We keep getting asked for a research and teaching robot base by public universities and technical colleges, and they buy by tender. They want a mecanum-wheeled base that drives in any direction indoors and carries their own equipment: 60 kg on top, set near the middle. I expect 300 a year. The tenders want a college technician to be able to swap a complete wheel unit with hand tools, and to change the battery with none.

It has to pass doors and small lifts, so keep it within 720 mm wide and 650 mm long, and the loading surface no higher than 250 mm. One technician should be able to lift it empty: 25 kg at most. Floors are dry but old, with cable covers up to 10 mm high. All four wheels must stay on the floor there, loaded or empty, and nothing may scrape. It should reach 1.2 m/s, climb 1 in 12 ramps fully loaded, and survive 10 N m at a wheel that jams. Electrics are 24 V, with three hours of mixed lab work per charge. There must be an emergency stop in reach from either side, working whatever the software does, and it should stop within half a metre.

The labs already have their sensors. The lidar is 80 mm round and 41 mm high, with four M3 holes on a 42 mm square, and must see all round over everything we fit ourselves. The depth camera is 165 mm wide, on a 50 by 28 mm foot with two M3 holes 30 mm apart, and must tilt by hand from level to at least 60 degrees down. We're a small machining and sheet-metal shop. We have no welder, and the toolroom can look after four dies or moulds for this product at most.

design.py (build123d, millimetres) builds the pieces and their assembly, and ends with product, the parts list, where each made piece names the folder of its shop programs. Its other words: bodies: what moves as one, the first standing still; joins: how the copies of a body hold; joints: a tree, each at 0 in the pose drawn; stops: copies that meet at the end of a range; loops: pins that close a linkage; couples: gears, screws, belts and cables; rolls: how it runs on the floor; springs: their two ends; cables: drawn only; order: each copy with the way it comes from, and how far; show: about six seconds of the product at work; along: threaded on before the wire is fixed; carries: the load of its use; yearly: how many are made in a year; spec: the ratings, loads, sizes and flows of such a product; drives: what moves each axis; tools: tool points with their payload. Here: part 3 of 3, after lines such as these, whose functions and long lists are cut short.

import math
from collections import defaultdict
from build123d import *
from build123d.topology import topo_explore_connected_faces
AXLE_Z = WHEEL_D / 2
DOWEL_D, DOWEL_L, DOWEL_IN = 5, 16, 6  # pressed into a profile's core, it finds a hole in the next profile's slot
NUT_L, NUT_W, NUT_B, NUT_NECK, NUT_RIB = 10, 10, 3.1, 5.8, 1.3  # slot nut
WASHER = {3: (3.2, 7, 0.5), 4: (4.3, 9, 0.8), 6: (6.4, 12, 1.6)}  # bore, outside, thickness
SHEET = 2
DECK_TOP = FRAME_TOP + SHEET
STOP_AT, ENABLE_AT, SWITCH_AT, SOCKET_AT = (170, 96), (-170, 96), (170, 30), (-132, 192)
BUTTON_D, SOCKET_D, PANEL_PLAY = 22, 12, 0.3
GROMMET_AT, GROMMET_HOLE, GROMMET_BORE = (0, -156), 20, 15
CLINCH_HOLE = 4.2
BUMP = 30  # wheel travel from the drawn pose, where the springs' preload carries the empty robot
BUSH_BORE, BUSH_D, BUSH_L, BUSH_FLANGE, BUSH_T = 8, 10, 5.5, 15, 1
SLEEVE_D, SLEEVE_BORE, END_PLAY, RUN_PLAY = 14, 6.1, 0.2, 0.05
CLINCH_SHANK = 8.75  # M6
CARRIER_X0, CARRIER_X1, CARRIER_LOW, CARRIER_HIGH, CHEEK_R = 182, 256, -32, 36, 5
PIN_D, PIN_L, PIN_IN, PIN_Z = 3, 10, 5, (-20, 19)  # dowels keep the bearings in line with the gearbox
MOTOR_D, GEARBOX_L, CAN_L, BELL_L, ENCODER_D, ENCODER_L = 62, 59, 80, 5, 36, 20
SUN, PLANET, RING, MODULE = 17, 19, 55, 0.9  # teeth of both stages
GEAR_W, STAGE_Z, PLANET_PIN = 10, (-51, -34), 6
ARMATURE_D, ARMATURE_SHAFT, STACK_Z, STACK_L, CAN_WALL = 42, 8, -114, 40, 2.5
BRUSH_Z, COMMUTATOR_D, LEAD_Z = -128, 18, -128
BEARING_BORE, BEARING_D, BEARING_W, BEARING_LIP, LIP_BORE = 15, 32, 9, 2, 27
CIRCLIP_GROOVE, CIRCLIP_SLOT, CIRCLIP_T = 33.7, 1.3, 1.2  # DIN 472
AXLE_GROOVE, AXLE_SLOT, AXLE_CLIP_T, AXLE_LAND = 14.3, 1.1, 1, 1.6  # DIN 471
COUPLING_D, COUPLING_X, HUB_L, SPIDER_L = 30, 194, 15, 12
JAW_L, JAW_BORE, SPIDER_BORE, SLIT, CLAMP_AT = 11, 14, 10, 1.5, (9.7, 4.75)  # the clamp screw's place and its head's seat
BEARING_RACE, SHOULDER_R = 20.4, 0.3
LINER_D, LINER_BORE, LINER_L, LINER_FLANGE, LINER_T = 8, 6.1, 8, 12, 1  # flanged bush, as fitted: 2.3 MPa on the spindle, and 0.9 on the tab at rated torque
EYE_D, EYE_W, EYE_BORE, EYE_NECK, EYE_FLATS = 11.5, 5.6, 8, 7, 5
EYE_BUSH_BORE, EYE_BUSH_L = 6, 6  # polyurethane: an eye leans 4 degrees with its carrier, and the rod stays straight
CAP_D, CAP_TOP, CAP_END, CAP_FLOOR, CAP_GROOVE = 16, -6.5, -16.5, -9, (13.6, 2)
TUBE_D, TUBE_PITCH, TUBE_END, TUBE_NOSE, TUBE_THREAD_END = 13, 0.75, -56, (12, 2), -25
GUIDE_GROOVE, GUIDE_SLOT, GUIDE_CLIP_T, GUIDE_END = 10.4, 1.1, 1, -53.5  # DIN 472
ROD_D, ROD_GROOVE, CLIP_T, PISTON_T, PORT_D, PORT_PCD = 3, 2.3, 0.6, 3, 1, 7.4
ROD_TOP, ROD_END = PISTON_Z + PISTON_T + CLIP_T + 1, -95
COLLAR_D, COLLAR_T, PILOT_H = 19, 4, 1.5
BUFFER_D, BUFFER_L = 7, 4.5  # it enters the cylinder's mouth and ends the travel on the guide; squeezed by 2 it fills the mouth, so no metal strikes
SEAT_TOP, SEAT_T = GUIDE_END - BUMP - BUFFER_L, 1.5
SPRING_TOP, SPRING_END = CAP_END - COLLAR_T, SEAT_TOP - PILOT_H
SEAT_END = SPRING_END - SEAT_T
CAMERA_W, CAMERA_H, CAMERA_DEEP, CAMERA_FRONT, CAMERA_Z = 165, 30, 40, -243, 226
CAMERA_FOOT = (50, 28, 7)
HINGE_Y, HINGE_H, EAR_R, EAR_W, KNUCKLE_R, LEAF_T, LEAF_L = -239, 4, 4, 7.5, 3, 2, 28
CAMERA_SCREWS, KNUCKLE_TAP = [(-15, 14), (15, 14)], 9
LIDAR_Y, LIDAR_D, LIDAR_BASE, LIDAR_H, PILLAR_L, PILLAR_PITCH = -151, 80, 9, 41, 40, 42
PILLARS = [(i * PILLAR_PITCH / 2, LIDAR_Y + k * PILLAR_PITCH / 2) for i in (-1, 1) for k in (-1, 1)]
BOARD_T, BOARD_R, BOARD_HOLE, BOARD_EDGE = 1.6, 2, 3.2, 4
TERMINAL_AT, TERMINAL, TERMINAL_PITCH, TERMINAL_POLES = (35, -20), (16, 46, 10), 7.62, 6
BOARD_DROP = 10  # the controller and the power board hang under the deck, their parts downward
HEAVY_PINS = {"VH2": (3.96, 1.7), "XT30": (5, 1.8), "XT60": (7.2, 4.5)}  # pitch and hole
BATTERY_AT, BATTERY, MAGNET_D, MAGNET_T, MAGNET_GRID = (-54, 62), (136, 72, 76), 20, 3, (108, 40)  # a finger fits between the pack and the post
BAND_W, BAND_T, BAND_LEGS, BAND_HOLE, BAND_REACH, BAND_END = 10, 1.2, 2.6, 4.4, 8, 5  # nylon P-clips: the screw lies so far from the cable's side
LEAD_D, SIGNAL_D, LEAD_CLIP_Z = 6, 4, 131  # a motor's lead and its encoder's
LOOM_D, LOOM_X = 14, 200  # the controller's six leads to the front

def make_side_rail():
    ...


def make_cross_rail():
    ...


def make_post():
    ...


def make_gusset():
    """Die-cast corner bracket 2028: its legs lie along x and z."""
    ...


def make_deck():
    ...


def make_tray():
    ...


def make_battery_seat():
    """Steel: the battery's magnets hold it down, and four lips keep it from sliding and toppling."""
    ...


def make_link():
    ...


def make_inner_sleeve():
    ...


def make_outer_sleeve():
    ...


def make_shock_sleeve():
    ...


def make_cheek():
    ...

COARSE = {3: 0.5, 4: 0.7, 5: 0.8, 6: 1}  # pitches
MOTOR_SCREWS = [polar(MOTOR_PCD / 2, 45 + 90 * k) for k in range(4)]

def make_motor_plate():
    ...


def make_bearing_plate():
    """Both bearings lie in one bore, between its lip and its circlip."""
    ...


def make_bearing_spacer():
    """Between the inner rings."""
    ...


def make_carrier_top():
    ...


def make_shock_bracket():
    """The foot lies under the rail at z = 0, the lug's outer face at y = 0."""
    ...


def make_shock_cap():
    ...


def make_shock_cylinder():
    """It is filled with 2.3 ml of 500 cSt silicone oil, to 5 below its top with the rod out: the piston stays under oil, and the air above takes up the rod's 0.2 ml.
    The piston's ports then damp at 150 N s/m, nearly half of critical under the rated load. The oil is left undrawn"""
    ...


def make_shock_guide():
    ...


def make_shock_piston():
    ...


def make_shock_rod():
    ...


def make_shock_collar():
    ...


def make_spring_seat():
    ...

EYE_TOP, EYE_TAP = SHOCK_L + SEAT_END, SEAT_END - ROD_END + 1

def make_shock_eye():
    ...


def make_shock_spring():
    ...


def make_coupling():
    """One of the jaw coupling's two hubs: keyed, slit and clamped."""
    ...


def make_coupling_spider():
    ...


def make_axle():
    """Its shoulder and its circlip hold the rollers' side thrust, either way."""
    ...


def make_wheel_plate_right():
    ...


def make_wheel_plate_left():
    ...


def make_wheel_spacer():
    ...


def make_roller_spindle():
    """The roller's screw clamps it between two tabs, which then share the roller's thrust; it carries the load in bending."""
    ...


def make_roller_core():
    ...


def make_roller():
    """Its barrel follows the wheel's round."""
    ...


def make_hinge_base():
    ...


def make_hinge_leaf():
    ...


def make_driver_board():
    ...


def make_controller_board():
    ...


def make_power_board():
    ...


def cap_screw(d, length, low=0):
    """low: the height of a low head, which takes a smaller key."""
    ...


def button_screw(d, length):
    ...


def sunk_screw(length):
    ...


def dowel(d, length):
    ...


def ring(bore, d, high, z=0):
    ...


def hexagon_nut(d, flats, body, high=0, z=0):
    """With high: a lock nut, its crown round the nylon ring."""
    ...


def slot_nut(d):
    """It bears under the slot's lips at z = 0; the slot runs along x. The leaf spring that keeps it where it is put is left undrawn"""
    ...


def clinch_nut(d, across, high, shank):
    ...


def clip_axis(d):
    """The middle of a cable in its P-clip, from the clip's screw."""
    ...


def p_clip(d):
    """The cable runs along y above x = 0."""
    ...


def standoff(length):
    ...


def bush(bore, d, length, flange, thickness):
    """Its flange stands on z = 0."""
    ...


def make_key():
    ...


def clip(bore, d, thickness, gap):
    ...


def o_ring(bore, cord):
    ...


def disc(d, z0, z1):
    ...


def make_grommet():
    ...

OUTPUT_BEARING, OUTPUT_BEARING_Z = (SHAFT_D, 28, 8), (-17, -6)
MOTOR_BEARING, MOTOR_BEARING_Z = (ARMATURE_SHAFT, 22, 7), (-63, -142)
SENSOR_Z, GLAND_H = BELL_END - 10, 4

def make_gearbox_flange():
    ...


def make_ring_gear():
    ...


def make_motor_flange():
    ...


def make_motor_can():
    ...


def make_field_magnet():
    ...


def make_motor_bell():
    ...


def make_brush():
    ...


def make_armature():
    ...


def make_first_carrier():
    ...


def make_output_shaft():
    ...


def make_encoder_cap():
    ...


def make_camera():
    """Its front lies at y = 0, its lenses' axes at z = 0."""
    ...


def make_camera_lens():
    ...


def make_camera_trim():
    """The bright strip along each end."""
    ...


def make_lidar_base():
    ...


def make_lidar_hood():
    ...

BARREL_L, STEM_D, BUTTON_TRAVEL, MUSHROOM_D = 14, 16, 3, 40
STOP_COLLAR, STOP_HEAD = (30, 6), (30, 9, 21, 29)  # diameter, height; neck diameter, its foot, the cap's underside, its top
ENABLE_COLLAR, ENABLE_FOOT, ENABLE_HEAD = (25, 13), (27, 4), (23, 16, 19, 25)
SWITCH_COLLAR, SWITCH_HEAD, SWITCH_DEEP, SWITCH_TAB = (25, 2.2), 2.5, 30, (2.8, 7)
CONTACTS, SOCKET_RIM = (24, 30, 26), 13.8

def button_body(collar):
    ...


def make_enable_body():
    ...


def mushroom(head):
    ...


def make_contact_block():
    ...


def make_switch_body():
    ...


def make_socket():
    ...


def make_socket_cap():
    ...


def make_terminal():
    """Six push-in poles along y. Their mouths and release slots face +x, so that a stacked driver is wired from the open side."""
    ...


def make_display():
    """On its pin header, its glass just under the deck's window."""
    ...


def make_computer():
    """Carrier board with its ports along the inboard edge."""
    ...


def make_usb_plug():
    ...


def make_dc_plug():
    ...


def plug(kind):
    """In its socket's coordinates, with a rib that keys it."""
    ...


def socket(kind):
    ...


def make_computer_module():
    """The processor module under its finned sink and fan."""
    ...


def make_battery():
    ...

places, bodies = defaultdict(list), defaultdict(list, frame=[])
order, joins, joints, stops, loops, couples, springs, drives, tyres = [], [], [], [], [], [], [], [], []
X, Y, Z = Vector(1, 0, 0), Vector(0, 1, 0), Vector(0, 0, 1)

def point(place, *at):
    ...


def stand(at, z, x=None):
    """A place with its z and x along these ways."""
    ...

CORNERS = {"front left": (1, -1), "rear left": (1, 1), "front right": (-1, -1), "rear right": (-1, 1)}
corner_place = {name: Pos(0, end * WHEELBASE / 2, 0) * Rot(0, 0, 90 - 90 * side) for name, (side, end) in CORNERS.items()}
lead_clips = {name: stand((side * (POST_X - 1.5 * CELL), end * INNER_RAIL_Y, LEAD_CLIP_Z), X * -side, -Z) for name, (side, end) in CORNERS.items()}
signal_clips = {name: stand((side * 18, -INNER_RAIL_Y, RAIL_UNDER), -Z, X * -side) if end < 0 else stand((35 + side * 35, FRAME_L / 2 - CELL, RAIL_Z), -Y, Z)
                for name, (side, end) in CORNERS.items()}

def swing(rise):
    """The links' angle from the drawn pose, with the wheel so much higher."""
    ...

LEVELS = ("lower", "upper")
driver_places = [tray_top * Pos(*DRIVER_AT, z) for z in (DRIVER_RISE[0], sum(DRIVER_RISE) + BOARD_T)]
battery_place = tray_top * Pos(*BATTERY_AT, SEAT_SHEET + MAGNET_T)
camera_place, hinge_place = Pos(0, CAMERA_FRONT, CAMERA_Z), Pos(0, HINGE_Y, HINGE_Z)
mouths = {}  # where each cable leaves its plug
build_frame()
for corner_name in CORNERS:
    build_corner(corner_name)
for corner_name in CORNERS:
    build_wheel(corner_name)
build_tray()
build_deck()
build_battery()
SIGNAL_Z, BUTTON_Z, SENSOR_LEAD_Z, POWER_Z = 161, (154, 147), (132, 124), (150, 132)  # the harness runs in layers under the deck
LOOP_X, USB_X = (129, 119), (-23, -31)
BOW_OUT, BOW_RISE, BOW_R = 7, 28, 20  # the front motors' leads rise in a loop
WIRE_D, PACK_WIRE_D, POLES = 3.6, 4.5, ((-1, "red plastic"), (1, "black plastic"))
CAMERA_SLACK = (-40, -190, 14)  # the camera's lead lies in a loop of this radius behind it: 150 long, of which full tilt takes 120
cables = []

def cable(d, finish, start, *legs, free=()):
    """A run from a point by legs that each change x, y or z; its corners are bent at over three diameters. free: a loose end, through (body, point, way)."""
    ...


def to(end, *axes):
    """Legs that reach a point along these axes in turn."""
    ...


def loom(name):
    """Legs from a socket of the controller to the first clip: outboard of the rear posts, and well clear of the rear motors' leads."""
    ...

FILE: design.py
def wire_drives():
    for name, (side, end) in CORNERS.items():
        level, face = (side + 1) // 2, corner_place[name] * stand((CARRIER_X0, 0, AXLE_Z), X, Y)
        lead, sensor = Vector(point(face, 0, MOTOR_D / 2 + GLAND_H, LEAD_Z)), Vector(point(face, 0, ENCODER_D / 2 + GLAND_H, SENSOR_Z))
        terminal = point(driver_places[level] * Pos(*TERMINAL_AT, BOARD_T), TERMINAL[0] / 2, end * 2 * TERMINAL_PITCH, 4)
        held = (lead_clips[name] * clip_axis(LEAD_D)).position
        bow = lead + Z * BOW_RISE - Y * BOW_OUT
        loop = [(bow + (Y + Z) * BOW_R, -Y), (bow, -Z)] if end < 0 else []
        legs = [{"y": -55, "z": held.Z}] if end < 0 else [{"y": 90}, {"y": held.Y - BAND_W, "z": held.Z}]
        cable(LEAD_D, "black rubber", terminal, {"x": LOOP_X[level]}, {"z": POWER_Z[level]}, {"x": held.X}, *legs, {"y": held.Y + end * BAND_W / 2},
              free=[(f"{name} carrier", at, way) for at, way in loop + [(lead, -Z)]])
        held = (signal_clips[name] * clip_axis(SIGNAL_D)).position
        if end < 0:
            legs = [*loom(name), {"y": -36 - 3 * side}, {"x": held.X}, {"y": held.Y + 20, "z": held.Z}, {"y": held.Y - BAND_W}]
        else:
            legs = [{"z": SIGNAL_Z}, {"x": held.X + 60}, {"x": held.X + 20, "y": held.Y, "z": held.Z}, {"x": held.X - BAND_W}]
        cable(SIGNAL_D, "grey plastic", mouths[f"controller to {name}"], *legs, free=[(f"{name} carrier", sensor, -Z)])
    for level, name in enumerate(f"{level} driver" for level in LEVELS):
        for k, finish in POLES:
            terminal = Vector(point(driver_places[level] * Pos(*TERMINAL_AT, BOARD_T), TERMINAL[0] / 2, -k * TERMINAL_PITCH / 2, 4))
            start = mouths[f"power to {name}"] + X * (k * (1 - 2 * level) * HEAVY_PINS["XT30"][0] / 2)
            cable(WIRE_D, finish, start, {"z": POWER_Z[level] + 2 + 2 * k * (1 - 2 * level)}, {"x": LOOP_X[level] - 2 * k}, *to(terminal, "y", "z", "x"))
        cable(4.5, "grey plastic", mouths[f"controller to {name}"], *loom(name), {"y": 60}, {"x": mouths[name].X}, {"y": mouths[name].Y + 21 - 6 * level}, *to(mouths[name], "z", "y"))

def wire_supply():
    for k, finish in POLES:
        gland = point(battery_place, -BATTERY[0] / 2 - GLAND_H, k * (PACK_WIRE_D + 0.2) / 2, BATTERY[2] / 2)
        cable(PACK_WIRE_D, finish, gland, *to(mouths["power to battery"] - X * (k * HEAVY_PINS["XT60"][0] / 2), "x", "y", "z"))
    cable(4, "black rubber", (*SOCKET_AT, DECK_TOP - BARREL_L), {"z": BUTTON_Z[0]}, *to(mouths["power to charge"], "x", "y", "z"))
    cable(4.5, "black rubber", mouths["controller to supply"], *loom("supply"), {"y": -BAND_W}, {"y": mouths["power to controller"].Y, "z": SIGNAL_Z}, *to(mouths["power to controller"], "x", "z"))
    cable(4, "black rubber", mouths["power to computer"], {"z": 115}, {"x": USB_X[1], "y": mouths["computer to supply"].Y}, *to(mouths["computer to supply"], "z", "x"))
    tabs, contacts = DECK_TOP - SWITCH_DEEP - SWITCH_TAB[1] + 2, DECK_TOP - BARREL_L - CONTACTS[2]
    cable(3, "black rubber", mouths["power to switch"], {"z": BUTTON_Z[0]}, {"x": SWITCH_AT[0]}, {"y": -25}, {"y": 10, "z": tabs}, {"y": SWITCH_AT[1] - SWITCH_TAB[0] / 2})
    cable(3, "black rubber", mouths["power to stop"], {"z": BUTTON_Z[0]}, {"x": STOP_AT[0] + 8}, {"y": 0, "z": BUTTON_Z[1]}, {"y": STOP_AT[1]}, {"z": contacts})
    cable(3, "black rubber", mouths["power to enable"], {"z": SIGNAL_Z + 4}, {"y": ENABLE_AT[1]}, {"x": ENABLE_AT[0] - CONTACTS[0] / 2})


def wire_computer():
    link, back = mouths["computer to controller"], Vector(point(camera_place, 0, CAMERA_DEEP, 0))
    cable(3.5, "black rubber", mouths["controller to computer"], *loom("computer"), {"y": link.Y}, {"x": USB_X[0]}, *to(link, "z", "x"))
    cable(3.5, "black rubber", mouths["computer to lidar"], {"x": USB_X[0]}, {"z": SENSOR_LEAD_Z[0]}, {"y": -90}, {"x": 0, "y": -125}, {"y": GROMMET_AT[1] + 3}, {"z": DECK_TOP + PILLAR_L})
    x, y, r = CAMERA_SLACK
    loop = [("frame", Vector(-r, GROMMET_AT[1] - 3, DECK_TOP + 4 + r), -X), ("frame", Vector(x - r, y + r, DECK_TOP + 6 + r), -Y), ("camera tilt", Vector(-r, y, CAMERA_Z), X)]
    cable(3.5, "black rubber", mouths["computer to camera"], {"x": USB_X[1]}, {"z": SENSOR_LEAD_Z[1]}, {"y": -90}, {"x": 0, "y": -135}, {"y": GROMMET_AT[1] - 3}, {"z": DECK_TOP + 4},
          free=[*loop, ("camera tilt", back, -Y)])


wire_drives()
wire_supply()
wire_computer()


def copies(piece, shape):
    return [place * shape for place in places[piece]]


if __name__ == "__main__":
    assembly = Compound(children=[
        *copies("Side rail", make_side_rail()),  # Side rail
        *copies("Cross rail", make_cross_rail()),  # Cross rail
        *copies("Post", make_post()),  # Post
        *copies("Deck", make_deck()),  # Deck
        *copies("Tray", make_tray()),  # Tray
        *copies("Battery seat", make_battery_seat()),  # Battery seat
        *copies("Link", make_link()),  # Link
        *copies("Inner sleeve", make_inner_sleeve()),  # Inner sleeve
        *copies("Outer sleeve", make_outer_sleeve()),  # Outer sleeve
        *copies("Cheek", make_cheek()),  # Cheek
        *copies("Motor plate", make_motor_plate()),  # Motor plate
        *copies("Bearing plate", make_bearing_plate()),  # Bearing plate
        *copies("Carrier top", make_carrier_top()),  # Carrier top
        *copies("Bearing spacer", make_bearing_spacer()),  # Bearing spacer
        *copies("Axle", make_axle()),  # Axle
        *copies("Wheel plate right", make_wheel_plate_right()),  # Wheel plate right
        *copies("Wheel plate left", make_wheel_plate_left()),  # Wheel plate left
        *copies("Wheel spacer", make_wheel_spacer()),  # Wheel spacer
        *copies("Roller", make_roller()),  # Roller
        *copies("Roller core", make_roller_core()),  # Roller core
        *copies("Roller spindle", make_roller_spindle()),  # Roller spindle
        *copies("Shock bracket", make_shock_bracket()),  # Shock bracket
        *copies("Shock sleeve", make_shock_sleeve()),  # Shock sleeve
        *copies("Shock cap", make_shock_cap()),  # Shock cap
        *copies("Shock cylinder", make_shock_cylinder()),  # Shock cylinder
        *copies("Shock collar", make_shock_collar()),  # Shock collar
        *copies("Shock guide", make_shock_guide()),  # Shock guide
        *copies("Shock piston", make_shock_piston()),  # Shock piston
        *copies("Shock rod", make_shock_rod()),  # Shock rod
        *copies("Spring seat", make_spring_seat()),  # Spring seat
        *copies("Shock eye", make_shock_eye()),  # Shock eye
        *copies("Shock spring", make_shock_spring()),  # Shock spring
        *copies("Hinge base", make_hinge_base()),  # Hinge base
        *copies("Hinge leaf", make_hinge_leaf()),  # Hinge leaf
        *copies("Driver board", make_driver_board()),  # Driver board
        *copies("Controller board", make_controller_board()),  # Controller board
        *copies("Power board", make_power_board()),  # Power board
        *copies("Gusset", make_gusset()),  # Gusset
        *copies("Slot nut M4", slot_nut(4)),  # Slot nut M4
        *copies("Slot nut M5", slot_nut(5)),  # Slot nut M5
        *copies("Slot nut M6", slot_nut(6)),  # Slot nut M6
        *copies("Gusset screw", cap_screw(5, 8)),  # Gusset screw
        *copies("Bracket screw", cap_screw(5, 12)),  # Bracket screw
        *copies("Frame dowel", dowel(DOWEL_D, DOWEL_L)),  # Frame dowel
        *copies("Carrier dowel", dowel(PIN_D, PIN_L)),  # Carrier dowel
        *copies("Deck screw", cap_screw(4, 8)),  # Deck screw
        *copies("Tray screw", button_screw(5, 12)),  # Tray screw
        *copies("Pivot screw", cap_screw(6, 22)),  # Pivot screw
        *copies("Inner pivot screw", cap_screw(6, 25, 4)),  # Inner pivot screw
        *copies("Pivot washer", ring(*WASHER[6])),  # Pivot washer
        *copies("Pivot nut", clinch_nut(6, 11, 4, CLINCH_SHANK)),  # Pivot nut
        *copies("Seat nut", clinch_nut(3, 6.3, 1.5, CLINCH_HOLE)),  # Seat nut
        *copies("Link bush", bush(BUSH_BORE, BUSH_D, BUSH_L, BUSH_FLANGE, BUSH_T)),  # Link bush
        *copies("Roller sleeve", bush(LINER_BORE, LINER_D, LINER_L, LINER_FLANGE, LINER_T)),  # Roller sleeve
        *copies("Eye bush", ring(EYE_BUSH_BORE, EYE_BORE, EYE_BUSH_L, -EYE_BUSH_L / 2)),  # Eye bush
        *copies("Shock buffer", ring(ROD_D, BUFFER_D, BUFFER_L)),  # Shock buffer
        *copies("Motor screw", cap_screw(5, 16)),  # Motor screw
        *copies("Cheek screw", button_screw(4, 14)),  # Cheek screw
        *copies("Top screw", sunk_screw(10)),  # Top screw
        *copies("Coupling", make_coupling()),  # Coupling
        *copies("Coupling spider", make_coupling_spider()),  # Coupling spider
        *copies("Coupling screw", cap_screw(4, 12)),  # Coupling screw
        *copies("Key", make_key()),  # Key
        *copies("Wheel bearing outer ring", ring(BEARING_RACE + 0.3, BEARING_D, BEARING_W)),  # Wheel bearing outer ring
        *copies("Wheel bearing inner ring", ring(BEARING_BORE, BEARING_RACE, BEARING_W)),  # Wheel bearing inner ring
        *copies("Circlip", clip(CIRCLIP_GROOVE - 6.4, CIRCLIP_GROOVE, CIRCLIP_T, 6.6)),  # Circlip
        *copies("Axle circlip", clip(AXLE_GROOVE, AXLE_GROOVE + 4.4, AXLE_CLIP_T, 3.3)),  # Axle circlip
        *copies("Guide circlip", clip(GUIDE_GROOVE - 2.8, GUIDE_GROOVE, GUIDE_CLIP_T, 2.9)),  # Guide circlip
        *copies("Wheel screw", cap_screw(5, 35)),  # Wheel screw
        *copies("Roller screw", cap_screw(3, 50)),  # Roller screw
        *copies("Lock nut M3", hexagon_nut(3, 5.5, 2.4, 4)),  # Lock nut M3
        *copies("Shock screw", cap_screw(4, 35)),  # Shock screw
        *copies("Washer M4", ring(*WASHER[4])),  # Washer M4
        *copies("Lock nut M4", hexagon_nut(4, 7, 3.2, 5)),  # Lock nut M4
        *copies("Piston clip", clip(ROD_GROOVE, 6, CLIP_T, 1.9)),  # Piston clip
        *copies("Rod seal", o_ring(ROD_D, 1.5)),  # Rod seal
        *copies("Cap seal", o_ring(TUBE_NOSE[0], 1)),  # Cap seal
        *copies("Short screw", button_screw(3, 6)),  # Short screw
        *copies("Hinge screw", button_screw(3, 10)),  # Hinge screw
        *copies("Tilt screw", cap_screw(3, 16)),  # Tilt screw
        *copies("Wave washer", ring(*WASHER[3])),  # Wave washer
        *copies("Friction washer", ring(*WASHER[3])),  # Friction washer
        *copies("Clip screw", button_screw(4, 8)),  # Clip screw
        *copies("Cable clip 4", p_clip(SIGNAL_D)),  # Cable clip 4
        *copies("Cable clip 6", p_clip(LEAD_D)),  # Cable clip 6
        *copies("Cable clip 14", p_clip(LOOM_D)),  # Cable clip 14
        *copies("Standoff 10", standoff(10)),  # Standoff 10
        *copies("Standoff 20", standoff(20)),  # Standoff 20
        *copies("Lidar pillar", standoff(40)),  # Lidar pillar
        *copies("Clinch standoff", ring(3, CLINCH_HOLE, BOARD_DROP)),  # Clinch standoff
        *copies("Grommet", make_grommet()),  # Grommet
        *copies("Gearbox flange", make_gearbox_flange()),  # Gearbox flange
        *copies("Ring gear", make_ring_gear()),  # Ring gear
        *copies("Motor flange", make_motor_flange()),  # Motor flange
        *copies("Motor can", make_motor_can()),  # Motor can
        *copies("Motor bell", make_motor_bell()),  # Motor bell
        *copies("Field magnet", make_field_magnet()),  # Field magnet
        *copies("Brush", make_brush()),  # Brush
        *copies("Armature", make_armature()),  # Armature
        *copies("First carrier", make_first_carrier()),  # First carrier
        *copies("Output shaft", make_output_shaft()),  # Output shaft
        *copies("Planet", ring(PLANET_PIN, PLANET * MODULE - END_PLAY, GEAR_W)),  # Planet
        *copies("Output bearing", ring(*OUTPUT_BEARING)),  # Output bearing
        *copies("Armature bearing", ring(*MOTOR_BEARING)),  # Armature bearing
        *copies("Encoder cap", make_encoder_cap()),  # Encoder cap
        *copies("Encoder board", disc(ENCODER_D - 3, SENSOR_Z - BOARD_T, SENSOR_Z)),  # Encoder board
        *copies("Encoder magnet", disc(ARMATURE_SHAFT, SENSOR_Z + 1, SENSOR_Z + 4)),  # Encoder magnet
        *copies("Camera", make_camera()),  # Camera
        *copies("Camera lens", make_camera_lens()),  # Camera lens
        *copies("Camera trim", make_camera_trim()),  # Camera trim
        *copies("Lidar base", make_lidar_base()),  # Lidar base
        *copies("Lidar hood", make_lidar_hood()),  # Lidar hood
        *copies("Stop body", button_body(STOP_COLLAR)),  # Stop body
        *copies("Stop head", mushroom(STOP_HEAD)),  # Stop head
        *copies("Stop nut", hexagon_nut(BUTTON_D, 26, 4, z=-SHEET - 4)),  # Stop nut
        *copies("Stop contacts", make_contact_block()),  # Stop contacts
        *copies("Enable body", make_enable_body()),  # Enable body
        *copies("Enable head", mushroom(ENABLE_HEAD)),  # Enable head
        *copies("Enable nut", hexagon_nut(BUTTON_D, 26, 4, z=-SHEET - 4)),  # Enable nut
        *copies("Enable contacts", make_contact_block()),  # Enable contacts
        *copies("Switch body", make_switch_body()),  # Switch body
        *copies("Switch head", disc(STEM_D, -8, SWITCH_HEAD)),  # Switch head
        *copies("Switch nut", hexagon_nut(BUTTON_D, 26, 4, z=-SHEET - 4)),  # Switch nut
        *copies("Charge socket", make_socket()),  # Charge socket
        *copies("Socket nut", hexagon_nut(SOCKET_D, 14, 4, z=-SHEET - 4)),  # Socket nut
        *copies("Socket cap", make_socket_cap()),  # Socket cap
        *copies("Terminal block", make_terminal()),  # Terminal block
        *copies("Display", make_display()),  # Display
        *copies("Computer", make_computer()),  # Computer
        *copies("Computer module", make_computer_module()),  # Computer module
        *copies("Battery", make_battery()),  # Battery
        *copies("Socket XH2", socket("XH2")),  # Socket XH2
        *copies("Plug XH2", plug("XH2")),  # Plug XH2
        *copies("Socket XH3", socket("XH3")),  # Socket XH3
        *copies("Plug XH3", plug("XH3")),  # Plug XH3
        *copies("Socket XH4", socket("XH4")),  # Socket XH4
        *copies("Plug XH4", plug("XH4")),  # Plug XH4
        *copies("Socket XH6", socket("XH6")),  # Socket XH6
        *copies("Plug XH6", plug("XH6")),  # Plug XH6
        *copies("Socket XH8", socket("XH8")),  # Socket XH8
        *copies("Plug XH8", plug("XH8")),  # Plug XH8
        *copies("Socket XH8 side", socket("XH8 side")),  # Socket XH8 side
        *copies("Plug XH8 side", plug("XH8 side")),  # Plug XH8 side
        *copies("Socket VH2", socket("VH2")),  # Socket VH2
        *copies("Plug VH2", plug("VH2")),  # Plug VH2
        *copies("Socket XT30", socket("XT30")),  # Socket XT30
        *copies("Plug XT30", plug("XT30")),  # Plug XT30
        *copies("Socket XT60", socket("XT60")),  # Socket XT60
        *copies("Plug XT60", plug("XT60")),  # Plug XT60
        *copies("USB plug", make_usb_plug()),  # USB plug
        *copies("DC plug", make_dc_plug()),  # DC plug
        *copies("Battery magnet", disc(MAGNET_D, 0, MAGNET_T)),  # Battery magnet
    ])


def thread(d, z0, z1, male=False, pitch=None, at=(0, 0)):
    return {"male": male, "d": d, "pitch": pitch or COARSE[d], "from": [*at, z0], "to": [*at, z1]}


def made(folder, material, finish, **more):
    return {"folder": folder, "material": material, "finish": finish, **more}


def bought(name, material, finish, grams, threads=(), **more):
    return {"bought": name, "material": material, "finish": finish, "grams": grams, "threads": list(threads), **more}


PROFILE, SHEET_ALLOY, ALLOY, TURNED_STEEL = "aluminium 6063-T6", "aluminium 5052-H32", "aluminium 6061-T6", "free-cutting steel 11SMnPb30"
ANODISED, BRIGHT = "anodised aluminium", "polished aluminium"
GEARMOTOR = "planetary gear motor 60 mm, brushed, 24 V 100 W, gearbox 18:1, 500-line encoder"
JAW_COUPLING = "jaw coupling 30 x 42, clamp hubs bored 12 H7 with keyways, red 98 Shore A spider, 12.5 N m, 25 N m peak"
DEPTH_CAMERA, LIDAR = "depth camera, USB, 5 V 2.4 W", "lidar scanner, 360 degrees, 30 m, USB, 5 V 2 W"
GPU_COMPUTER = "embedded GPU computer kit with fan, 9 to 19 V 25 W"
STOP_BUTTON = "emergency stop button 22 mm, 40 mm head, twist release, 1 NC, 10 A"
ENABLE_BUTTON = "emergency stop button 22 mm, metal body, 40 mm head, twist release, 1 NC, 5 A"
MAIN_SWITCH, CHARGE_SOCKET = "main switch, stainless latching push button for a 22 mm hole, 36 V 5 A", "DC barrel socket, panel 5.5 x 2.5, M12, 30 V 5 A"

PIECES = {
    "Side rail": made("side_rail", PROFILE, ANODISED),
    "Cross rail": made("cross_rail", PROFILE, ANODISED),
    "Post": made("post", PROFILE, ANODISED),
    "Deck": made("deck", SHEET_ALLOY, ANODISED),
    "Tray": made("tray", SHEET_ALLOY, ANODISED),
    "Battery seat": made("battery_seat", "steel DC01", "zinc steel"),
    "Link": made("link", ALLOY, ANODISED),
    "Inner sleeve": made("inner_sleeve", TURNED_STEEL, "nickel"),
    "Outer sleeve": made("outer_sleeve", TURNED_STEEL, "nickel"),
    "Cheek": made("cheek", ALLOY, ANODISED),
    "Motor plate": made("motor_plate", ALLOY, ANODISED),
    "Bearing plate": made("bearing_plate", ALLOY, ANODISED),
    "Carrier top": made("carrier_top", ALLOY, ANODISED),
    "Bearing spacer": made("bearing_spacer", ALLOY, "aluminium"),
    "Axle": made("axle", "aluminium 7075-T6", "aluminium"),
    "Wheel plate right": made("wheel_plate_right", SHEET_ALLOY, BRIGHT),
    "Wheel plate left": made("wheel_plate_left", SHEET_ALLOY, BRIGHT),
    "Wheel spacer": made("wheel_spacer", ALLOY, "black paint"),
    "Roller": made("roller", "rubber NR", "black rubber"),  # 85 Shore A
    "Roller core": made("roller_core", ALLOY, "aluminium"),
    "Roller spindle": made("roller_spindle", ALLOY, ANODISED),
    "Shock bracket": made("shock_bracket", ALLOY, ANODISED),
    "Shock sleeve": made("shock_sleeve", TURNED_STEEL, "nickel"),
    "Shock cap": made("shock_cap", ALLOY, BRIGHT, threads=[thread(TUBE_D, CAP_END, CAP_FLOOR - CAP_GROOVE[1], pitch=TUBE_PITCH)]),
    "Shock cylinder": made("shock_cylinder", ALLOY, BRIGHT, threads=[thread(TUBE_D, CAP_FLOOR - TUBE_NOSE[1], TUBE_THREAD_END, True, TUBE_PITCH)]),
    "Shock collar": made("shock_collar", ALLOY, BRIGHT, threads=[thread(TUBE_D, CAP_END, SPRING_TOP - PILOT_H, pitch=TUBE_PITCH)]),
    "Shock guide": made("shock_guide", "acetal (POM)", "white plastic"),
    "Shock piston": made("shock_piston", "acetal (POM)", "white plastic"),
    "Shock rod": made("shock_rod", "stainless steel 303", "stainless steel", threads=[thread(ROD_D, ROD_END, SEAT_TOP + 1, True)]),
    "Spring seat": made("spring_seat", ALLOY, BRIGHT, threads=[thread(ROD_D, SEAT_TOP, SEAT_END)]),
    "Shock eye": made("shock_eye", ALLOY, BRIGHT, threads=[thread(ROD_D, EYE_TOP, EYE_TOP - EYE_TAP)]),
    "Shock spring": made("shock_spring", "spring steel", "nickel"),  # patented wire EN 10270-1 DH
    "Hinge base": made("hinge_base", ALLOY, "black paint"),
    "Hinge leaf": made("hinge_leaf", ALLOY, "black paint"),
    "Driver board": made("driver_board", "FR4", "black plastic"),
    "Controller board": made("controller_board", "FR4", "green plastic"),
    "Power board": made("power_board", "FR4", "green plastic"),
    "Gusset": bought("corner bracket 2028 for profile 20, die-cast", "aluminium A380", "aluminium", 13),
    "Slot nut M4": bought("slide-in T-slot nut with leaf spring for profile 20, slot 6, M4", "mild steel", "zinc steel", 2.4, [thread(4, NUT_RIB, -NUT_B)]),
    "Slot nut M5": bought("slide-in T-slot nut with leaf spring for profile 20, slot 6, M5", "mild steel", "zinc steel", 2.2, [thread(5, NUT_RIB, -NUT_B)]),
    "Slot nut M6": bought("slide-in T-slot nut with leaf spring for profile 20, slot 6, M6", "mild steel", "zinc steel", 1.9, [thread(6, NUT_RIB, -NUT_B)]),
    "Gusset screw": {"bought": "ISO4762 M5x8", "finish": "stainless steel"},
    "Bracket screw": {"bought": "ISO4762 M5x12", "finish": "stainless steel"},
    "Frame dowel": {"bought": "ISO2338 5x16"},
    "Carrier dowel": {"bought": "ISO2338 3x10"},
    "Deck screw": {"bought": "ISO4762 M4x8", "finish": "stainless steel"},
    "Tray screw": {"bought": "ISO7380 M5x12", "finish": "stainless steel"},
    "Pivot screw": {"bought": "ISO4762 M6x22", "finish": "blackened steel"},
    "Inner pivot screw": bought("low head socket cap screw DIN 7984 M6 x 25, class 10.9", "steel", "blackened steel", 6.6, [thread(6, 0, -25, True)]),  # its head clears the motor by 4
    "Pivot washer": {"bought": "ISO7089 M6", "finish": "blackened steel"},
    "Pivot nut": {"bought": "CLINCH M6"},
    "Seat nut": {"bought": "CLINCH M3"},
    "Link bush": bought("flanged composite bush 8 x 10 x 5.5, flange 15", "mild steel strip with sintered bronze and PTFE lining", "bronze", 1.9),
    "Roller sleeve": bought("flanged plain bush 6 x 8 x 8, flange 12, self-lubricating bearing polymer for hard-anodised shafts, 35 MPa", "acetal (POM)", "white plastic", 0.35),
    "Eye bush": bought("polyurethane bush 6 x 8 x 6, 90 Shore A", "TPU", "grey plastic", 0.15),
    "Shock buffer": bought("bump stop for a 3 mm shock rod, polyurethane 80 Shore A, 7 x 4.5", "TPU", "black rubber", 0.17),
    "Motor screw": {"bought": "ISO4762 M5x16", "finish": "stainless steel"},
    "Cheek screw": {"bought": "ISO7380 M4x14", "finish": "stainless steel"},
    "Top screw": {"bought": "ISO10642 M3x10", "finish": "stainless steel"},
    "Coupling": bought(JAW_COUPLING, "aluminium", "aluminium", 24, [{"male": False, "d": 4, "pitch": COARSE[4], "from": [CLAMP_AT[0], -SLIT / 2, HUB_L / 2], "to": [CLAMP_AT[0], -9, HUB_L / 2]}]),
    "Coupling spider": bought(JAW_COUPLING, "TPU", "red plastic", 4.6),
    "Coupling screw": {"bought": "ISO4762 M4x12", "finish": "blackened steel"},
    "Key": bought("shaft key to DIN 6885, form A, 4 x 4, 12 long", "steel C45", "bright steel", 1.4),
    "Wheel bearing outer ring": {"bought": "BEARING 6002"},
    "Wheel bearing inner ring": {"bought": "BEARING 6002"},
    "Circlip": bought("bore circlip DIN 472 32 x 1.2, groove 33.7 x 1.3", "spring steel", "blackened steel", 2.3, flexible=True),
    "Axle circlip": bought("shaft circlip DIN 471 15 x 1, groove 14.3 x 1.1", "spring steel", "blackened steel", 0.7, flexible=True),
    "Guide circlip": bought("bore circlip DIN 472 10 x 1, groove 10.4 x 1.1", "spring steel", "blackened steel", 0.3, flexible=True),
    "Wheel screw": {"bought": "ISO4762 M5x35", "finish": "stainless steel"},
    "Roller screw": {"bought": "ISO4762 M3x50", "finish": "stainless steel"},
    "Lock nut M3": {"bought": "ISO10511 M3", "finish": "stainless steel"},
    "Shock screw": {"bought": "ISO4762 M4x35", "finish": "stainless steel"},
    "Washer M4": {"bought": "ISO7089 M4", "finish": "stainless steel"},
    "Lock nut M4": {"bought": "ISO10511 M4", "finish": "stainless steel"},
    "Piston clip": {"bought": "DIN6799 2.3"},
    "Rod seal": {"bought": "ORING 3x1.5"},
    "Cap seal": {"bought": "ORING 12x1"},
    "Short screw": {"bought": "ISO7380 M3x6", "finish": "stainless steel"},
    "Hinge screw": {"bought": "ISO7380 M3x10", "finish": "stainless steel"},
    "Tilt screw": {"bought": "ISO4762 M3x16", "finish": "blackened steel"},
    "Wave washer": {"bought": "DIN137 M3", "finish": "blackened steel"},
    "Friction washer": {"bought": "NYLON M3", "finish": "black plastic"},
    "Clip screw": {"bought": "ISO7380 M4x8", "finish": "stainless steel"},
    "Cable clip 4": bought("nylon P-clip 4 mm, 10 wide, M4, black", "PA6", "black plastic", 0.6, flexible=True),
    "Cable clip 6": bought("nylon P-clip 6 mm, 10 wide, M4, black", "PA6", "black plastic", 0.7, flexible=True),
    "Cable clip 14": bought("nylon P-clip 14 mm, 10 wide, M4, black", "PA6", "black plastic", 1.1, flexible=True),
    "Standoff 10": bought("brass standoff M3, 10 long, with a 6 mm stud", "brass", "brass", 2.2, [thread(3, 0, -6, True), thread(3, 10, 4)]),
    "Standoff 20": bought("brass standoff M3, 20 long, with a 6 mm stud", "brass", "brass", 4.5, [thread(3, 0, -6, True), thread(3, 20, 14)]),
    "Lidar pillar": bought("brass standoff M3, 40 long, with a 6 mm stud", "brass", "brass", 8.9, [thread(3, 0, -6, True), thread(3, 40, 34)]),
    "Clinch standoff": {"bought": "STANDOFF M3x10"},
    "Grommet": bought("rubber grommet for a 20 mm hole, 20 x 15, 2 mm panel", "rubber", "black rubber", 2),
    "Gearbox flange": bought(GEARMOTOR, "aluminium", "aluminium", 125, [thread(5, 0, -12, at=spot) for spot in MOTOR_SCREWS]),
    "Ring gear": bought(GEARMOTOR, "steel", "bright steel", 290),
    "Motor flange": bought(GEARMOTOR, "aluminium", "aluminium", 60),
    "Motor can": bought(GEARMOTOR, "steel", "black paint", 295),
    "Motor bell": bought(GEARMOTOR, "aluminium", "aluminium", 60),
    "Field magnet": bought(GEARMOTOR, "ferrite", "dark grey plastic", 90),
    "Brush": bought(GEARMOTOR, "carbon", "black plastic", 3),
    "Armature": bought(GEARMOTOR, "steel", "copper", 420),
    "First carrier": bought(GEARMOTOR, "steel", "bright steel", 70),
    "Output shaft": bought(GEARMOTOR, "steel", "bright steel", 100),
    "Planet": bought(GEARMOTOR, "steel", "bright steel", 15),
    "Output bearing": bought(GEARMOTOR, "steel", "bright steel", 21),
    "Armature bearing": bought(GEARMOTOR, "steel", "bright steel", 12),
    "Encoder cap": bought(GEARMOTOR, "ABS", "black plastic", 6),
    "Encoder board": bought(GEARMOTOR, "FR4", "green plastic", 3),
    "Encoder magnet": bought(GEARMOTOR, "neodymium", "nickel", 1),
    "Camera": bought(DEPTH_CAMERA, "ABS", "black plastic", 290, [thread(3, -CAMERA_H / 2 - CAMERA_FOOT[2], 6 - CAMERA_H / 2 - CAMERA_FOOT[2], at=(x, y + HINGE_Y - CAMERA_FRONT)) for x, y in CAMERA_SCREWS]),
    "Camera lens": bought(DEPTH_CAMERA, "glass", "grey plastic", 0.5),
    "Camera trim": bought(DEPTH_CAMERA, "aluminium", "aluminium", 0.2),
    "Lidar base": bought(LIDAR, "aluminium", "black paint", 160, [thread(3, 0, 7, at=(x, y - LIDAR_Y)) for x, y in PILLARS]),
    "Lidar hood": bought(LIDAR, "PC", "black plastic", 40),
    "Stop body": bought(STOP_BUTTON, "PA6", "black plastic", 14, [thread(BUTTON_D, 0, -BARREL_L, True, 1)]),
    "Stop head": bought(STOP_BUTTON, "PA6", "red plastic", 14),
    "Stop nut": bought(STOP_BUTTON, "PA6", "black plastic", 4, [thread(BUTTON_D, -SHEET, -SHEET - 4, pitch=1)]),
    "Stop contacts": bought(STOP_BUTTON, "PA6", "grey plastic", 17),
    "Enable body": bought(ENABLE_BUTTON, "stainless steel 304", "chrome", 40, [thread(BUTTON_D, 0, -BARREL_L, True, 1)]),
    "Enable head": bought(ENABLE_BUTTON, "PA6", "red plastic", 14),
    "Enable nut": bought(ENABLE_BUTTON, "stainless steel 304", "chrome", 4, [thread(BUTTON_D, -SHEET, -SHEET - 4, pitch=1)]),
    "Enable contacts": bought(ENABLE_BUTTON, "PA6", "grey plastic", 17),
    "Switch body": bought(MAIN_SWITCH, "stainless steel 304", "stainless steel", 29, [thread(BUTTON_D, 0, -BARREL_L, True, 1)]),
    "Switch head": bought(MAIN_SWITCH, "stainless steel 304", "stainless steel", 5),
    "Switch nut": bought(MAIN_SWITCH, "brass", "nickel", 5, [thread(BUTTON_D, -SHEET, -SHEET - 4, pitch=1)]),
    "Charge socket": bought(CHARGE_SOCKET, "PA6", "black plastic", 2.6, [thread(SOCKET_D, 0, -BARREL_L, True, 1)]),
    "Socket nut": bought(CHARGE_SOCKET, "brass", "nickel", 2, [thread(SOCKET_D, -SHEET, -SHEET - 4, pitch=1)]),
    "Socket cap": bought("rubber dust cap for a 12 mm DC socket", "rubber", "black rubber", 1.5),
    "Terminal block": bought("PCB terminal block, push-in spring, 6 poles, 7.62 mm, 300 V 25 A", "PA6", "#f0641e plastic", 14),
    "Display": bought("OLED display module 0.96 inch, I2C, 3.3 V 0.1 W", "glass", "black plastic", 4),
    "Computer": bought(GPU_COMPUTER, "FR4", "black plastic", 85),
    "Computer module": bought(GPU_COMPUTER, "aluminium", "black paint", 90),
    "Battery": bought("LiFePO4 battery pack 24 V 6.1 Ah, 40 A, metal case, with protection board and thermistor", "aluminium", "black paint", 1470),
    "Socket XH2": bought("JST XH connector pair, 2 poles, 3 A", "PA6", "white plastic", 0.2),
    "Plug XH2": bought("JST XH connector pair, 2 poles, 3 A", "PA6", "white plastic", 0.2),
    "Socket XH3": bought("JST XH connector pair, 3 poles, 3 A", "PA6", "white plastic", 0.3),
    "Plug XH3": bought("JST XH connector pair, 3 poles, 3 A", "PA6", "white plastic", 0.3),
    "Socket XH4": bought("JST XH connector pair, 4 poles, 3 A", "PA6", "white plastic", 0.4),
    "Plug XH4": bought("JST XH connector pair, 4 poles, 3 A", "PA6", "white plastic", 0.4),
    "Socket XH6": bought("JST XH connector pair, 6 poles, 3 A", "PA6", "white plastic", 0.55),
    "Plug XH6": bought("JST XH connector pair, 6 poles, 3 A", "PA6", "white plastic", 0.55),
    "Socket XH8": bought("JST XH connector pair, 8 poles, 3 A", "PA6", "white plastic", 0.7),
    "Plug XH8": bought("JST XH connector pair, 8 poles, 3 A", "PA6", "white plastic", 0.7),
    "Socket XH8 side": bought("JST XH connector pair, side entry, 8 poles, 3 A", "PA6", "white plastic", 0.8),
    "Plug XH8 side": bought("JST XH connector pair, side entry, 8 poles, 3 A", "PA6", "white plastic", 0.8),
    "Socket VH2": bought("JST VH connector pair, 2 poles, 10 A", "PA6", "white plastic", 0.6),
    "Plug VH2": bought("JST VH connector pair, 2 poles, 10 A", "PA6", "white plastic", 0.6),
    "Socket XT30": bought("XT30 connector pair, 2 poles, 30 A peak", "PA6", "yellow plastic", 1),
    "Plug XT30": bought("XT30 connector pair, 2 poles, 30 A peak", "PA6", "yellow plastic", 1),
    "Socket XT60": bought("XT60 connector pair, 2 poles, 60 A peak", "PA6", "yellow plastic", 3.5),
    "Plug XT60": bought("XT60 connector pair, 2 poles, 60 A peak", "PA6", "yellow plastic", 3.5),
    "USB plug": bought("moulded plug of a USB lead, type A, 5 V 1.5 A", "PVC", "black plastic", 6),
    "DC plug": bought("moulded DC plug 5.5 x 2.5, 24 V 5 A", "PVC", "black plastic", 4),
    "Battery magnet": {"bought": "MAGNET 20x3"},  # the pack is sold with them
}


def each(what, *values):
    return {f"{name} {what}": value for name, value in zip(CORNERS, values)}


show = [
    {"move": {"roll": 400}, "seconds": 1.5},
    {"move": {**each("suspension", swing(BUMP), 0, 0, swing(BUMP)), "camera tilt": 35, "roll": 250}, "seconds": 1},
    {"move": {**each("suspension", 0, swing(BUMP), swing(BUMP), 0), "camera tilt": 0, "roll": 100}, "seconds": 1},
    {"move": {**each("suspension", 0, 0, 0, 0), "roll": 0}, "seconds": 0.7},
    {"move": each("wheel", -270, 270, 270, -270), "seconds": 1},
    {"move": each("wheel", -540, 0, 540, 0), "seconds": 1},
]

product = {
    "name": "Mecanum wheel robot base with independent suspension",
    "yearly": 300,
    "pieces": PIECES,
    "bodies": dict(bodies),
    "joins": joins,
    "joints": joints,
    "stops": stops,
    "loops": loops,
    "couples": couples,
    "springs": springs,
    "drives": drives,
    "rolls": {"along": [0, -1, 0], "wheels": tyres},  # it also rolls sideways and turns, on its rollers
    "tools": [{"on": "Deck-1", "at": [0, 0, DECK_TOP], "payload_kg": 60}],
    "carries": [{"on": ["Deck-1"], "newtons": 590}],
    "cables": cables,
    "order": order,
    "show": show,
    "spec": {"size": [636, 554, None], "grams": 19000, "volts": 24, "run_hours": 3,
             "loads": [{"joint": "front left wheel", "newton_metres": 10}]},
}
